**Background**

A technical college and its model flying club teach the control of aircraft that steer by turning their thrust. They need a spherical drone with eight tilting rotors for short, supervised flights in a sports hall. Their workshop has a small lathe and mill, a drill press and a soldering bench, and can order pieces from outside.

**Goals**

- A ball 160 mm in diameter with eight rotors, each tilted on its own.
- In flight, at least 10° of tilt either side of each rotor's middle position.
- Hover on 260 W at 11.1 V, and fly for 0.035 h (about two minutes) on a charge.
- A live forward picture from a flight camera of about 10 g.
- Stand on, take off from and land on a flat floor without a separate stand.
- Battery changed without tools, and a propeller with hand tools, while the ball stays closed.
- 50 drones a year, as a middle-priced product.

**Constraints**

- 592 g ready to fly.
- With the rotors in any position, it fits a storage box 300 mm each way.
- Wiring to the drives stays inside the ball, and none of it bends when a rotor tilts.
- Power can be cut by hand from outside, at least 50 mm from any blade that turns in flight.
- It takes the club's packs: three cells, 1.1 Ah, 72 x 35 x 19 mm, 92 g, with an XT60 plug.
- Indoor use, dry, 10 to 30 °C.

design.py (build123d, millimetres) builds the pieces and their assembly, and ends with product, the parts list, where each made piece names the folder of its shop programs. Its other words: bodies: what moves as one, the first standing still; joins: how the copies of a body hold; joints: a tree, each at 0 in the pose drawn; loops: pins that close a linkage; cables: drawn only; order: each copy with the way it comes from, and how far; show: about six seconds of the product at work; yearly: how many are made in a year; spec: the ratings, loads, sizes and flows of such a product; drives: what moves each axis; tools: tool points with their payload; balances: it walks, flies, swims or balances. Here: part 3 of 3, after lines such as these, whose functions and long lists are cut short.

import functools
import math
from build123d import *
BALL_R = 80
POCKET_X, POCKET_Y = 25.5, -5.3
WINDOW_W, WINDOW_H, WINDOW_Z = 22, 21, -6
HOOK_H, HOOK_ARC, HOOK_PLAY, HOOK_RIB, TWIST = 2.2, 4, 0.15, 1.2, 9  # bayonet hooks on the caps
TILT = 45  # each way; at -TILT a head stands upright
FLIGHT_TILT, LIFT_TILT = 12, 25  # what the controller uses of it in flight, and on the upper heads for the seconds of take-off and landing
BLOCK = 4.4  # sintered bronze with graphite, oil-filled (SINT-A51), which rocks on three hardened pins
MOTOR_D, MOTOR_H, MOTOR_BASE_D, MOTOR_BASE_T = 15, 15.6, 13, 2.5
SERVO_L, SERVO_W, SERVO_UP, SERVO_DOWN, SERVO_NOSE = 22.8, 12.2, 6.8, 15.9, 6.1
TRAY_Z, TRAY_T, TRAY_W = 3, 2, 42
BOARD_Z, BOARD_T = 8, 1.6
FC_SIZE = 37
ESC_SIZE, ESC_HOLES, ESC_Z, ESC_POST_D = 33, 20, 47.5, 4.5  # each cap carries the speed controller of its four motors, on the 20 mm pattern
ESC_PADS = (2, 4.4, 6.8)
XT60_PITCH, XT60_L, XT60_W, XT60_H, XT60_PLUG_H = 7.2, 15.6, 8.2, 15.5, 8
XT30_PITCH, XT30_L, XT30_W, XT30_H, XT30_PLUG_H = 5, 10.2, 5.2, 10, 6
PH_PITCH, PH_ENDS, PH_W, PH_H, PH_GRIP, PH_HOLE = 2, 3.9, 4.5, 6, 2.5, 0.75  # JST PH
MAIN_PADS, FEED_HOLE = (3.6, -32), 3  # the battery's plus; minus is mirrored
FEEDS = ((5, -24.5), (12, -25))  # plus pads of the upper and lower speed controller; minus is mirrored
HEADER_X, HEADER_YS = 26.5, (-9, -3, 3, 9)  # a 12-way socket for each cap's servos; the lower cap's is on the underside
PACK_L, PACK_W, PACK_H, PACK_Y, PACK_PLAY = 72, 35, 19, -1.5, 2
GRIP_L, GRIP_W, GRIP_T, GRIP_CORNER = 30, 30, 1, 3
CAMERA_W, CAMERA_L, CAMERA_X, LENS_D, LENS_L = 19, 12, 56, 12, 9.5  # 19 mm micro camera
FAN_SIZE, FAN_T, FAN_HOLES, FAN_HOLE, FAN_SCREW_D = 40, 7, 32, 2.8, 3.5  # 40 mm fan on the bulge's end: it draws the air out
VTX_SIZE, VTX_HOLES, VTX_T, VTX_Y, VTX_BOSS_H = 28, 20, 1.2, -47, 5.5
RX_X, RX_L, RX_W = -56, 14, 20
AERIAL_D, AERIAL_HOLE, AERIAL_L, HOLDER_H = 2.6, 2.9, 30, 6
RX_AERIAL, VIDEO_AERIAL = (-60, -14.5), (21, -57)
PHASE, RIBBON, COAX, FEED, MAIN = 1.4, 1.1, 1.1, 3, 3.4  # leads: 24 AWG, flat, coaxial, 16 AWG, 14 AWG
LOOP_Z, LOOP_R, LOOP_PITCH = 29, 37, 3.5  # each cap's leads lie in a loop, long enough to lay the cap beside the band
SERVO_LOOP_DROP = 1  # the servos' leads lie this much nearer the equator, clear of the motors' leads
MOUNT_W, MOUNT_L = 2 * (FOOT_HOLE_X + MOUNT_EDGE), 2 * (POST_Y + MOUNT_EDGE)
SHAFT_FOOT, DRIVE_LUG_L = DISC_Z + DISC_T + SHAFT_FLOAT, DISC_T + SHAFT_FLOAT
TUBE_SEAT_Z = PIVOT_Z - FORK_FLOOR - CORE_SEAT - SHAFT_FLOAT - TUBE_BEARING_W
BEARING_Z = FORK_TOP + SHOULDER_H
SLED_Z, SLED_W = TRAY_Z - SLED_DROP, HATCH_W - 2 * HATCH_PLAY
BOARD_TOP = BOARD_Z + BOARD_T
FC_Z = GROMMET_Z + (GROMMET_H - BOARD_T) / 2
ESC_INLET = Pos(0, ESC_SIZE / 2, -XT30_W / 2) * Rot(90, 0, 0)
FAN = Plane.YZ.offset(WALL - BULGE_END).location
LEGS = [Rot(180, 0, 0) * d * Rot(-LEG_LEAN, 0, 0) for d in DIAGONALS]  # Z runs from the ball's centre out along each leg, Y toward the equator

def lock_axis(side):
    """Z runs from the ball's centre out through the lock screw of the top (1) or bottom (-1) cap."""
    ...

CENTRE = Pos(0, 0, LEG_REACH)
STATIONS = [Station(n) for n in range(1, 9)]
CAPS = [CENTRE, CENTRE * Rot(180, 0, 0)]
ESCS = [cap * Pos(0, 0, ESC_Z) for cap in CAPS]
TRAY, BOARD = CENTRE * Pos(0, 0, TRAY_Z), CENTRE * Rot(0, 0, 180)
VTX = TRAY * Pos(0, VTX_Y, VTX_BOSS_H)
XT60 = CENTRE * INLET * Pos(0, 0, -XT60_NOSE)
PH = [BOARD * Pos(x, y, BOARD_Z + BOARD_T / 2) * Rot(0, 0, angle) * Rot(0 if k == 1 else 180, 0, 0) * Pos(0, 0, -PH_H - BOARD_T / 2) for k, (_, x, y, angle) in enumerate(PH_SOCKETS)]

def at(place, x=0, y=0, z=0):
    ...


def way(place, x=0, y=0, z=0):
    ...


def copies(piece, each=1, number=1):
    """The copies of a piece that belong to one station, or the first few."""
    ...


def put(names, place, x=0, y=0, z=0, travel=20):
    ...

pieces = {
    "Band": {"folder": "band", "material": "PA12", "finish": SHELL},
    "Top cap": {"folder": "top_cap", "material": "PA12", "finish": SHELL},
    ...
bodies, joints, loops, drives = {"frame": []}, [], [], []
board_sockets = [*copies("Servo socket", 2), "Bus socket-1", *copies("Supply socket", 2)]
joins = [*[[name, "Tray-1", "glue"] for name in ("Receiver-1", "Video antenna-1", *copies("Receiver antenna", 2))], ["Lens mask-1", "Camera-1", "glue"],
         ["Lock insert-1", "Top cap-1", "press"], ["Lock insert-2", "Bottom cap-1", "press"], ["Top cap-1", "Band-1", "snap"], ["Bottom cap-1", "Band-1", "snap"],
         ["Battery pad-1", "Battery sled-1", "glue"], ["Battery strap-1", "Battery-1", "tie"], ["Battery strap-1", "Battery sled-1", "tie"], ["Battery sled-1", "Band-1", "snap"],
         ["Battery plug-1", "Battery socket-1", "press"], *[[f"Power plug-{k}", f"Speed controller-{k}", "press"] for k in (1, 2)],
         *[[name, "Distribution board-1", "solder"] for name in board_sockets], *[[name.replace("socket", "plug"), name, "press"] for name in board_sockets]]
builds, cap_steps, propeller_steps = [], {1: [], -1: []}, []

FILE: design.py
for s in STATIONS:
    n = s.number
    yoke = f"{'Upper' if s.side > 0 else 'Lower'} yoke-{s.quarter + 1}"
    propeller = f"Propeller {'CCW' if s.hand > 0 else 'CW'}-{(n + 1) // 2}"
    posts, pivots, eyes, jam_nuts, balls, drive_pins, blocks, cross_pins, plates, outer_rings, inner_rings = (copies(name, 2, n) for name in (
        "Post", "Pivot screw, thread lock", "Link eye", "Jam nut", "Link ball", "Drive pin, thread lock", "Cross block", "Cross pin", "Link plate", "Bearing outer ring", "Bearing inner ring"))
    shaft_pins, fork_pins = copies("Fork pin", 2, 2 * n - 1), copies("Fork pin", 2, 2 * n)
    tube_rings = [f"Tube bearing outer ring-{n}", f"Tube bearing inner ring-{n}"]
    bodies |= {
        f"bell {n}": [f"Motor bell-{n}", f"Cooling impeller-{n}", f"Coupling disc-{n}", *drive_pins],  # the disc twists a few degrees
        f"tube bearing {n}": [tube_rings[1]],
        f"shaft {n}": [f"Drive shaft-{n}", f"Drive hub-{n}", f"Drive fork-{n}", *shaft_pins],
        f"cross {n}": [blocks[0]],
        f"link {n}": [*plates, *cross_pins],
        f"outer cross {n}": [blocks[1]],
        f"head {n}": [yoke, *outer_rings, balls[1], f"Lever screw-{n}", f"Lever nut, thread lock-{n}"],
        f"propeller {n}": [f"Spindle-{n}", *fork_pins, *inner_rings, f"Circlip-{n}", f"Propeller hub-{n}", f"Hub pin-{n}", propeller, f"Propeller nut-{n}"],
        f"horn {n}": [f"Servo output-{n}", f"Servo horn-{n}", f"Horn screw, thread lock-{n}", balls[0], f"Link screw, thread lock-{n}"],
        f"pushrod {n}": [f"Pushrod-{n}", *eyes, *jam_nuts],
    }
    joins += [*[[ring, yoke, "glue"] for ring in outer_rings], *[[ring, f"Spindle-{n}", "glue"] for ring in inner_rings], [f"Cooling impeller-{n}", f"Motor bell-{n}", "glue"],
              *[[f"Coupling disc-{n}", pin, "press"] for pin in drive_pins],
              [f"Shaft tube-{n}", f"{'Top' if s.side > 0 else 'Bottom'} cap-1", "glue"], [tube_rings[0], f"Shaft tube-{n}", "glue"],
              [f"Drive shaft-{n}", f"Drive hub-{n}", "press"], [f"Drive shaft-{n}", f"Drive fork-{n}", "press"], *[[pin, plate, "press"] for pin in cross_pins for plate in plates],
              *[[pin, f"Drive fork-{n}", "press"] for pin in shaft_pins], *[[pin, f"Spindle-{n}", "press"] for pin in fork_pins],
              [f"Hub pin-{n}", f"Spindle-{n}", "press"], [f"Hub pin-{n}", f"Propeller hub-{n}", "press"]]
    centre, shaft_axis, tilt_axis = at(s.pivot), way(s.pivot, z=1), way(s.pivot, y=1)
    # A tilt of -45 sets a propeller level, +45 upright. Beyond LIFT_TILT the controller stops the rotor, and it starts it only within FLIGHT_TILT.
    # The double cardan turns the spindle as evenly as the motor; the rubber disc takes up what misalignment leaves, and lets the shaft float.
    joints += [
        {"name": f"rotor {n}", "type": "hinge", "on": "frame", "moves": f"bell {n}", "at": at(s.motor), "axis": shaft_axis},
        {"name": f"tube bearing {n}", "type": "hinge", "on": "frame", "moves": f"tube bearing {n}", "at": at(s.pad, z=TUBE_SEAT_Z), "axis": shaft_axis},
        {"name": f"float {n}", "type": "slide", "on": f"bell {n}", "moves": f"shaft {n}", "at": at(s.pad, z=SHAFT_FOOT), "axis": shaft_axis},
        {"name": f"tilt {n}", "type": "hinge", "on": "frame", "moves": f"head {n}", "at": centre, "axis": tilt_axis, "range": [-TILT, TILT]},
        {"name": f"cross {n}", "type": "hinge", "on": f"shaft {n}", "moves": f"cross {n}", "at": at(s.crosses[0]), "axis": way(s.pivot, x=1)},
        {"name": f"link {n}", "type": "hinge", "on": f"cross {n}", "moves": f"link {n}", "at": at(s.crosses[0]), "axis": tilt_axis},
        {"name": f"outer cross {n}", "type": "hinge", "on": f"link {n}", "moves": f"outer cross {n}", "at": at(s.crosses[1]), "axis": tilt_axis},
        {"name": f"propeller {n}", "type": "hinge", "on": f"head {n}", "moves": f"propeller {n}", "at": at(s.pivot, z=BEARING_Z), "axis": shaft_axis},
        {"name": f"servo {n}", "type": "hinge", "on": "frame", "moves": f"horn {n}", "at": at(s.servo, z=SERVO_UP), "axis": way(s.servo, z=1)},
        {"name": f"pushrod {n}", "type": "ball", "on": f"horn {n}", "moves": f"pushrod {n}", "at": at(s.balls[0]), "axis": way(s.balls[0], z=1)},
    ]
    loops += [*[{"between": [f"outer cross {n}", f"propeller {n}"], "at": at(s.crosses[1], x=x), "axis": way(s.pivot, x=1)} for x in (-BLOCK / 2, BLOCK / 2)],
              {"between": [f"pushrod {n}", f"head {n}"], "type": "ball", "at": at(s.balls[1]), "axis": way(s.balls[1], z=1)}]
    drives += [{"joint": f"rotor {n}", "by": [f"Motor stator-{n}", f"Motor bell-{n}"], "rated": 0.011, "peak": 0.015, "speed": 246000},
               {"joint": f"tilt {n}", "by": [f"Servo case-{n}", f"Servo output-{n}"], "rated": 0.05, "peak": 0.15, "speed": 480}]
    builds += [
        {"group": f"motor {n}", "steps": [
            {"put": [f"Motor mount-{n}"]},
            put([f"Motor base-{n}", f"Motor stator-{n}", f"Motor bell-{n}"], s.pad, z=1, travel=25),
            put(copies("Motor screw, thread lock", 4, n), s.pad, z=-1, travel=8),
            put(drive_pins, s.pad, z=1, travel=8),
            put(f"Cooling impeller-{n}", s.pad, z=1, travel=8),
            put(f"Coupling disc-{n}", s.pad, z=1, travel=8)]},
        {"group": f"link {n}", "steps": [
            {"put": [plates[0]]},
            put(cross_pins, s.pad, y=1, travel=5),
            put(blocks, s.pad, y=1, travel=8),
            put(plates[1], s.pad, y=1, travel=5)]},
        {"group": f"shaft {n}", "steps": [
            {"put": [f"Drive fork-{n}"]},
            put(f"Drive shaft-{n}", s.pad, z=-1, travel=6)]},
        {"group": f"cardan {n}", "steps": [
            {"put": [f"Shaft tube-{n}"]},
            put(tube_rings, s.pad, z=1, travel=8),
            put(f"@shaft {n}", s.pad, z=1, travel=30),
            put(f"Drive hub-{n}", s.pad, z=-1, travel=8),
            put(f"@link {n}", s.pad, z=1, travel=8),
            put(shaft_pins[0], s.pad, x=-1, travel=8),
            put(shaft_pins[1], s.pad, x=1, travel=8),
            put(f"Spindle-{n}", s.pad, z=1, travel=8),
            put(fork_pins[0], s.pad, x=-1, travel=8),
            put(fork_pins[1], s.pad, x=1, travel=8)]},
        {"group": f"head {n}", "steps": [
            {"put": [yoke]},
            put([outer_rings[0], inner_rings[0]], s.pad, z=-1, travel=8),
            put([outer_rings[1], inner_rings[1]], s.pad, z=1, travel=8)]},
        {"group": f"linkage {n}", "steps": [
            {"put": [f"Pushrod-{n}"]},
            put(jam_nuts[0], s.rod, z=-1, travel=8),
            put(jam_nuts[1], s.rod, z=1, travel=8),
            put([eyes[0], balls[0]], s.rod, z=-1, travel=8),
            put([eyes[1], balls[1]], s.rod, z=1, travel=8)]},
    ]
    cap_steps[s.side] += [
        put([f"Servo case-{n}", f"Servo output-{n}"], s.servo, z=-1, travel=65),
        put(copies("Servo screw", 2, n), s.servo, z=-1, travel=10),
        {"put": [f"@cardan {n}"], "path": [[60 * v for v in way(s.pad, z=-1)], [50 * v for v in way(s.cap, z=-1)]]},
        {"put": [f"@motor {n}"], "path": [[5 * v for v in way(s.pad, z=-1)], [50 * v for v in way(s.cap, z=-1)]]},
        put(posts, s.pad, z=1, travel=6),
        put(copies("Post screw", 4, n), s.pad, z=-1, travel=8),
        put(f"@head {n}", s.pad, z=1, travel=40),
        put(pivots[0], s.pad, y=-1, travel=10),
        put(pivots[1], s.pad, y=1, travel=10),
        put(f"Circlip-{n}", s.pad, z=1, travel=12),
        put(f"Propeller hub-{n}", s.pad, z=1, travel=10),
        put(f"Hub pin-{n}", s.pad, x=1, travel=12),
        put(f"Servo horn-{n}", s.servo, z=1, travel=8),
        put(f"Horn screw, thread lock-{n}", s.servo, z=1, travel=8),
        put(f"@linkage {n}", s.cap, y=-s.side, z=1, travel=15),
        put(f"Link screw, thread lock-{n}", s.balls[0], z=1, travel=8),
        put(f"Lever screw-{n}", s.balls[1], z=1, travel=10),
        put(f"Lever nut, thread lock-{n}", s.balls[1], z=-1, travel=6),
    ]
    propeller_steps += [put(propeller, s.pad, z=1, travel=12), put(f"Propeller nut-{n}", s.pad, z=1, travel=8)]


def close_cap(name, side):
    """A cap is set into the band and twisted under its lugs."""
    return {**put(name, CENTRE, z=side, travel=40), "turn": {"at": at(CENTRE), "axis": [0, 0, 1], "angle": TWIST}}


def fit_cap(name, number, side):
    """A cap with its four stations and their speed controller, to which the motors' wires are soldered last."""
    return {"group": name.lower(), "steps": [
        {"put": [f"{name} cap-1"]},
        put(f"Lock insert-{number}", lock_axis(side), z=1, travel=8),
        *cap_steps[side],
        put(f"Speed controller-{number}", CENTRE, z=-side, travel=40),
        put(copies("Controller screw", 4, number), CENTRE, z=-side, travel=40),
        put(f"Power plug-{number}", ESCS[number - 1] * ESC_INLET, z=-1, travel=6)]}


order = [
    *builds,
    fit_cap("Top", 1, 1),
    fit_cap("Bottom", 2, -1),
    {"group": "board", "steps": [{"put": ["Distribution board-1"]}, *[put(name, place, z=-1) for name, place in zip(board_sockets, PH)]]},
    {"group": "controller", "steps": [{"put": ["Flight controller-1"]}, put(copies("Damping grommet", 4), CENTRE, z=1, travel=8)]},
    {"group": "equipment", "steps": [
        {"put": ["Tray-1"]},
        put("Camera-1", CENTRE, x=1),
        put("Camera screw, nylon patch-1", CENTRE, y=-1, travel=8),
        put("Camera screw, nylon patch-2", CENTRE, y=1, travel=8),
        put("Lens mask-1", CENTRE, x=1, travel=8),
        put("Receiver-1", CENTRE, z=1),
        put("Receiver antenna-1", CENTRE, z=-1),
        put("Receiver antenna-2", CENTRE, y=1, travel=15),
        put("Video transmitter-1", CENTRE, z=1),
        put(copies("Transmitter screw", 4), CENTRE, z=1),
        put("Video antenna-1", CENTRE, z=1),
        put("@board", CENTRE, z=1, travel=25),
        put(copies("Stack screw", 4), CENTRE, z=-1, travel=30),
        put(copies("Stack spacer", 4), CENTRE, z=1),
        put("@controller", CENTRE, z=1),
        put(copies("Stack lock nut", 4), CENTRE, z=1),
        put(["Bus plug-1", "Supply plug-1"], CENTRE, z=1)]},
    {"group": "pack", "steps": [
        {"put": ["Battery sled-1"]},
        put("Battery pad-1", CENTRE, z=-1),
        put("Battery-1", CENTRE, z=-1, travel=30),
        {"put": ["Battery strap-1"], "in_place": "threaded"}]},
    {"put": ["Band-1"]},
    {"put": ["Fan-1"], "path": [[60, 0, 0], [0, 0, 50]]},
    put(copies("Fan screw", 2), CENTRE, x=-1, travel=12),
    put("@equipment", CENTRE, z=1, travel=60),
    put(copies("Tray screw", 4), CENTRE, z=1, travel=40),
    {"put": ["Battery socket-1"], "path": [[0, -10, 0], [0, 0, 30]]},
    put(copies("Socket screw, nylon patch", 2), CENTRE, y=1, travel=10),
    put("Supply plug-2", CENTRE, z=1, travel=30),
    # One cap at a time is laid beside the band and plugged in from its own side: servos, power and signal. Its leads are coiled and taped, and it is turned over and twisted shut.
    put("Servo plug-1", CENTRE, z=1, travel=30),
    close_cap("@top", 1),
    put("Lock screw, nylon patch-1", lock_axis(1), z=1, travel=12),
    put("Servo plug-2", CENTRE, z=-1, travel=35),
    close_cap("@bottom", -1),
    put("Lock screw, nylon patch-2", lock_axis(-1), z=1, travel=12),
    *[put(f"Leg-{k + 1}", p, z=1) for k, p in enumerate(LEGS)],
    *[put(copies("Leg screw", 2, k + 1), p, z=1) for k, p in enumerate(LEGS)],
    *propeller_steps,
    put("@pack", CENTRE, y=1, travel=125),
    put("Battery plug-1", CENTRE, y=1, travel=15),
]


def lead(d, colour, *points):
    """A cable through (place, point, heading) triples."""
    return {"d": d, "finish": f"{colour} rubber", "through": [["frame", at(place, *p), way(place, *h)] for place, p, h in points]}


def ribbon(colours, across, *points):
    """A flat lead, core by core: at the last point they lie side by side along `across`, and they follow each other round the bends."""
    middle = lead(RIBBON, colours[0], *points)["through"]
    sides, last = [Vector(across)], Vector(middle[-1][2])
    for _, _, heading in middle[-2::-1]:
        ahead = Vector(heading)
        sides.insert(0, sides[0] - (last + ahead) * (sides[0].dot(ahead) / (1 + last.dot(ahead))))
        last = ahead
    shifts = [RIBBON * (k - (len(colours) - 1) / 2) for k in range(len(colours))]
    return [{"d": RIBBON, "finish": f"{colour} rubber", "through": [[body, list(Vector(p) + side * shift), h] for (body, p, h), side in zip(middle, sides)]}
            for colour, shift in zip(colours, shifts)]


def loop(cap, r, start, end):
    """Points on the arc in which a cap's lead is stowed, from one azimuth to another."""
    count = math.ceil(abs(end - start) / 60)
    return [(cap * Rot(0, 0, start + (end - start) * k / count), (r, 0, LOOP_Z), (0, end - start, 0)) for k in range(count + 1)]


# Rails
#   VBAT 11.1 V: battery (99 A) > XT60 on the outside of the band, 14 AWG > two 50 A fuses side by side on the distribution board; 24 A in the hover, 85 A at full thrust, for seconds.
#     The pack has no guard of its own: the flight controller is set to warn at 3.5 V a cell and land at 3.3, and it is charged outside, on a balancing charger.
#     Each cap's speed controller (4 x 40 A) has a 16 AWG pair from the board, with an XT30 plug: 12 A in the hover, 40 A for seconds.
#     Video transmitter (0.3 A) and fan (0.1 A) have a plug each, behind one fuse; both have plus on pin 1, so either fits either socket.
#     The flight controller takes VBAT through the controllers' ribbons, measures it, and makes 5 V 2 A for receiver and camera.
#   +5VA, +5VB, 3 A each: the board's converters, for the lower and the upper four servos (0.7 A each at stall).
#   +3V3, 0.25 A: the board's pulse generator.
# Drives and sensors
#   Motors 1 to 4: the top cap's speed controller; 5 to 8: the bottom cap's. Three 24 AWG silicone wires each (5.4 A in the hover, 10 A peak), soldered within the cap.
#   Servos 1 to 8: the board's pulse generator, on the flight controller's I2C bus. A flat three-core lead each, four to a cap's JST PH plug.
#   Gyroscope, accelerometer, barometer: on the flight controller. Camera, receiver, video transmitter: a ribbon each to it.
#   Stop: the radio's arming switch and the receiver's failsafe cut all motors. The battery plug is outside, at the equator, 55 mm from the nearest blade: pulling it cuts everything.
RISE, FALL = (0, 0, 1), (0, 0, -1)
FC_PORT, FC_EDGE, ESC_EDGE = FC_Z + BOARD_T + 1.5, FC_SIZE / 2 - 0.4, ESC_SIZE / 2
VTX_PORT = (VTX_SIZE / 2, VTX_T + 1.5)
cables = []
for s in STATIONS:
    cap, upper = CAPS[s.side < 0], s.side > 0
    quarter = s.quarter * s.side % 4  # as the cap itself counts them
    turn = -1 if quarter % 2 == 0 else 1  # the speed controller's pads lie on two opposite edges
    edge = cap * Rot(0, 0, 180 * (quarter in (2, 3)))
    for k, pad in enumerate(ESC_PADS):
        step = (PHASE + 0.1) * (k - 1)
        if turn < 0:
            route = [(s.cap, (38, -4.4 - step, 35), (-1, 0, 0)), (edge, (23, -pad, 39), (-1, 0, 0.6))]
        else:
            route = [(s.cap, (42, -3 + step, 35), (-1, -0.5, 0)), (edge, (ESC_EDGE + 2 - step, 22, 37), (0.2, -1, 0.1))]
        cables.append(lead(PHASE, "black", (s.motor, (MOTOR_BASE_D / 2 - 0.3, turn * step, 1.2), (1, 0, 0)), (s.motor, (MOUNT_W / 2 - 0.3, turn * step, 1.2), (1, 0, 0)),
                           (s.cap, (49.7, turn * step, 30), (-1, 0, 0)), *route, (edge, (ESC_EDGE - 1.5, turn * pad, ESC_Z), RISE)))
    # Each servo's lead goes the long way round the loop on a track of its own, and ends in its three ways of the cap's plug.
    k, plug = (s.quarter + 2 * (not upper)) % 4, PH[not upper]  # k counts the quarters from the plug's side
    track, start, end = ((1, -75, -300), (0, 15, -300), (3, 165, 305), (2, 195, 50))[k]
    r, y, onward = LOOP_R + LOOP_PITCH * track, HEADER_YS[(2, 3, 0, 1)[k]], math.copysign(1, end - start)
    level = CENTRE * Pos(0, 0, (s.side - 1) * LOOP_Z - s.side * SERVO_LOOP_DROP) * Rot(0, 0, 180 * (not upper))
    cables += ribbon(("brown", "red", "orange"), (0, s.side, 0),
                     (s.servo, (SERVO_NOSE, 0, 4 - SERVO_DOWN), (1, 0, 0)), (s.cap, (POCKET_X, -26 * s.side, 45), (0, -0.3 * s.side, -1)), *loop(level, r, start, end),
                     (level, (HEADER_X + 6, y - 4 * onward, LOOP_Z - s.side * (4 if upper else 12)), (-1, 0.5 * onward, -s.side * (0.3 if upper else 2))),
                     (plug, (-y * s.side, 0, -PH_GRIP), RISE))

(upper_x, upper_y), (lower_x, lower_y) = FEEDS
for pole, colour in ((1, "red"), (-1, "black")):
    x, tail = -pole * XT60_PITCH / 2, PACK_Y + PACK_L / 2
    pack_z = SLED_Z - GRIP_T - PACK_H / 2
    cables += [
        lead(MAIN, colour, (CENTRE, (x / 2, tail, pack_z), (0, 1, 0)), (CENTRE, (x / 2, BALL_R, pack_z + 1), (0, 1, 0)), (CENTRE, (x, BALL_R + 19, 3), RISE),
             (XT60, (x, 0, -XT60_PLUG_H), RISE)),
        lead(MAIN, colour, (XT60, (x, 0, XT60_H), RISE), (CENTRE, (x, 43, BOARD_TOP + 11), (0, -1, 0)), (BOARD, (pole * MAIN_PADS[0], MAIN_PADS[1], BOARD_TOP), FALL)),
        lead(FEED, colour, (BOARD, (pole * upper_x, upper_y, BOARD_TOP), RISE), (BOARD, (pole * upper_x, upper_y, BOARD_TOP + 8), RISE),
             *loop(CAPS[0], 29.5 + 1.6 * pole, 130, 380), (CAPS[0], (14 - pole * 2, 33 + pole, 35), (-0.8, 0.3, 0.5)), (ESCS[0] * ESC_INLET, (-pole * XT30_PITCH / 2, 0, -XT30_PLUG_H), RISE)),
        lead(FEED, colour, (BOARD, (pole * lower_x, lower_y, BOARD_TOP), RISE), (CENTRE, (12 - pole * 11, 27 + 1.6 * pole, 21 + 2 * pole), (1, 0, 0)), (CENTRE, (37, 22 + 1.6 * pole, 14), (0.5, -0.2, -1)),
             (CENTRE, (40, 21 + 1.6 * pole, -12), FALL), *loop(CAPS[1], 29.5 + 1.6 * pole, -70, -200), (CAPS[1], (-14 - pole * 2, 33 - pole, 35), (0.8, 0.3, 0.5)),
             (ESCS[1] * ESC_INLET, (-pole * XT30_PITCH / 2, 0, -XT30_PLUG_H), RISE)),
    ]
cables += [
    lead(RIBBON, "white", (CENTRE, (0, -FC_EDGE, FC_PORT), (0, -1, 0)), *loop(CAPS[0], 25.5, -70, 240), (ESCS[0], (0, -ESC_EDGE - 5, -7), RISE), (ESCS[0], (0, -ESC_EDGE, -1.5), (0, 1, 0))),
    lead(RIBBON, "white", (CENTRE, (6, -FC_EDGE, FC_PORT), (0, -1, 0)), (CENTRE, (24, -23, 21), (1, 0, 0)), (CENTRE, (37, -22, 8), FALL), (CENTRE, (36, -21, -18), FALL),
         *loop(CAPS[1], 25.5, 60, 240), (ESCS[1], (0, -ESC_EDGE - 5, -7), RISE), (ESCS[1], (0, -ESC_EDGE, -1.5), (0, 1, 0))),
    lead(RIBBON, "yellow", (PH[2], (0, 0, -PH_GRIP), FALL), (CENTRE, (-9, -24, 24), (1, 0, 0)), (CENTRE, (-6, -FC_EDGE, FC_PORT), (0, 1, 0))),
    *ribbon(("black", "red", "yellow"), (0, 1, 0), (CENTRE, (CAMERA_X - CAMERA_L / 2 - 1.5, 0, WINDOW_Z), (-1, 0, 0)), (CENTRE, (43, 0, 1), RISE),
            (CENTRE, (35, 0, 21), (-1, 0, 0.3)), (CENTRE, (FC_EDGE, 0, FC_PORT), (-1, 0, 0))),
    *ribbon(("red", "black"), (1, 0, 0), (PH[3], (0, 0, -PH_GRIP), FALL), (CENTRE, (8, -26, 24), (-1, 0, 0)), (CENTRE, (1, -28, 18), FALL), (VTX, (0, *VTX_PORT), (0, -1, 0))),
    lead(RIBBON, "yellow", (CENTRE, (FC_EDGE, -5, FC_PORT), (1, 0, 0)), (CENTRE, (22.5, -14, 23), (0, -1, 0)), (CENTRE, (12, -30, 25), (-1, 0, 0)), (CENTRE, (3, -28.5, 18), FALL),
         (VTX, (3, *VTX_PORT), (0, -1, 0))),
    *(lead(RIBBON, colour, (CENTRE, (-FC_EDGE, y, FC_PORT), (-1, 0, 0)), (CENTRE, (-38, y, 16), (-1, 0, -0.8)), (TRAY, (RX_X + RX_L / 2, y, TRAY_T + 3.5), (-1, 0, 0)))
      for y, colour in ((-1.2, "black"), (0, "red"), (1.2, "white"))),
    *ribbon(("black", "red"), (0, 1, 0), (PH[4], (0, 0, -PH_GRIP), FALL), (CENTRE, (-38, -18, 23), (-1, 0, 0)), (CENTRE, (-72, -20, 14), (-1, 0, -0.3)),
            (CENTRE * FAN, (-19, 10, FAN_T), FALL)),
    lead(COAX, "grey", (TRAY, (*VIDEO_AERIAL, 0), FALL), (TRAY, (VIDEO_AERIAL[0], VIDEO_AERIAL[1] + 4.5, -4.5), (0, 1, 0)), (TRAY, (VIDEO_AERIAL[0], VTX_Y - 1, 1), RISE),
         (VTX, (VTX_SIZE / 2, 0, VTX_T / 2), (-1, 0, 0))),
    lead(COAX, "grey", (TRAY, (RX_X - 5, -3, TRAY_T + 2), RISE), (TRAY, (RX_AERIAL[0], -9, 15), (0, -1, 0)), (TRAY, (*RX_AERIAL, HOLDER_H + 2), FALL)),
    lead(COAX, "grey", (TRAY, (RX_X + 2, -RX_W / 2, TRAY_T + 1.2), (0, -1, 0.1)), (TRAY, (RX_X + 2, -19, 4), (0, -1, -0.1)), (TRAY, (RX_X + 2, -23.5, 0), FALL),
         (TRAY, (RX_X + 2, -18, -4.5), (0, 1, 0)), (TRAY, (RX_X, -6, -HOLDER_H / 2), (0, 1, 0))),
]


def fly(upper_turns, lower_turns, upper=-FLIGHT_TILT, lower=-FLIGHT_TILT, lean=0):
    """The upper and lower rotors after so many turns, and their heads' tilts; `lean` swings the upper front and the lower rear head further, to push forward."""
    tilts = {f"tilt {s.number}": (upper if s.side > 0 else lower) + (lean if s.quarter == (0 if s.side > 0 else 2) else 0) for s in STATIONS}
    return {**tilts, **{f"rotor {s.number}": 360 * (upper_turns if s.side > 0 else lower_turns) * s.hand * s.side for s in STATIONS}}


product = {
    "name": "Spherical tilt-rotor drone, 160 mm, eight rotors",
    "yearly": 50,
    "pieces": pieces,
    "bodies": bodies,
    "joins": joins,
    "joints": joints,
    "loops": loops,
    "drives": drives,
    # It stands on four legs, which keep the lowest blade 14 mm above the floor at any tilt. All eight rotors lift it off and set it down, and in flight the controller balances it.
    "balances": True,
    "tools": [{"on": "Camera-1", "at": at(CENTRE, CAMERA_X + CAMERA_L / 2, 0, WINDOW_Z), "payload_kg": 0.01}],
    "cables": cables,
    "order": order,
    "show": [
        {"move": fly(0, 0, TILT, TILT), "seconds": 0.7},  # the servos are tried from end to end
        {"move": fly(0, 0, -TILT, -TILT), "seconds": 1},
        {"move": fly(0, 0), "seconds": 0.3},
        {"move": fly(1, 1, -LIFT_TILT), "seconds": 0.8, "steady": True},  # all eight rotors lift it off its legs
        {"move": fly(2, 2), "seconds": 0.6, "steady": True},
        {"move": fly(3, 3), "seconds": 0.7, "steady": True},  # it hovers
        {"move": fly(4, 4, lean=2 * FLIGHT_TILT), "seconds": 0.8, "steady": True},  # two rotors push it forward
        {"move": fly(5, 5, -LIFT_TILT), "seconds": 0.8, "steady": True},  # it lands
        {"move": fly(5, 5, 0, 0), "seconds": 0.6},
    ],
    "spec": {"grams": 592, "volts": 11.1, "watts": 260, "run_hours": 0.035},
}
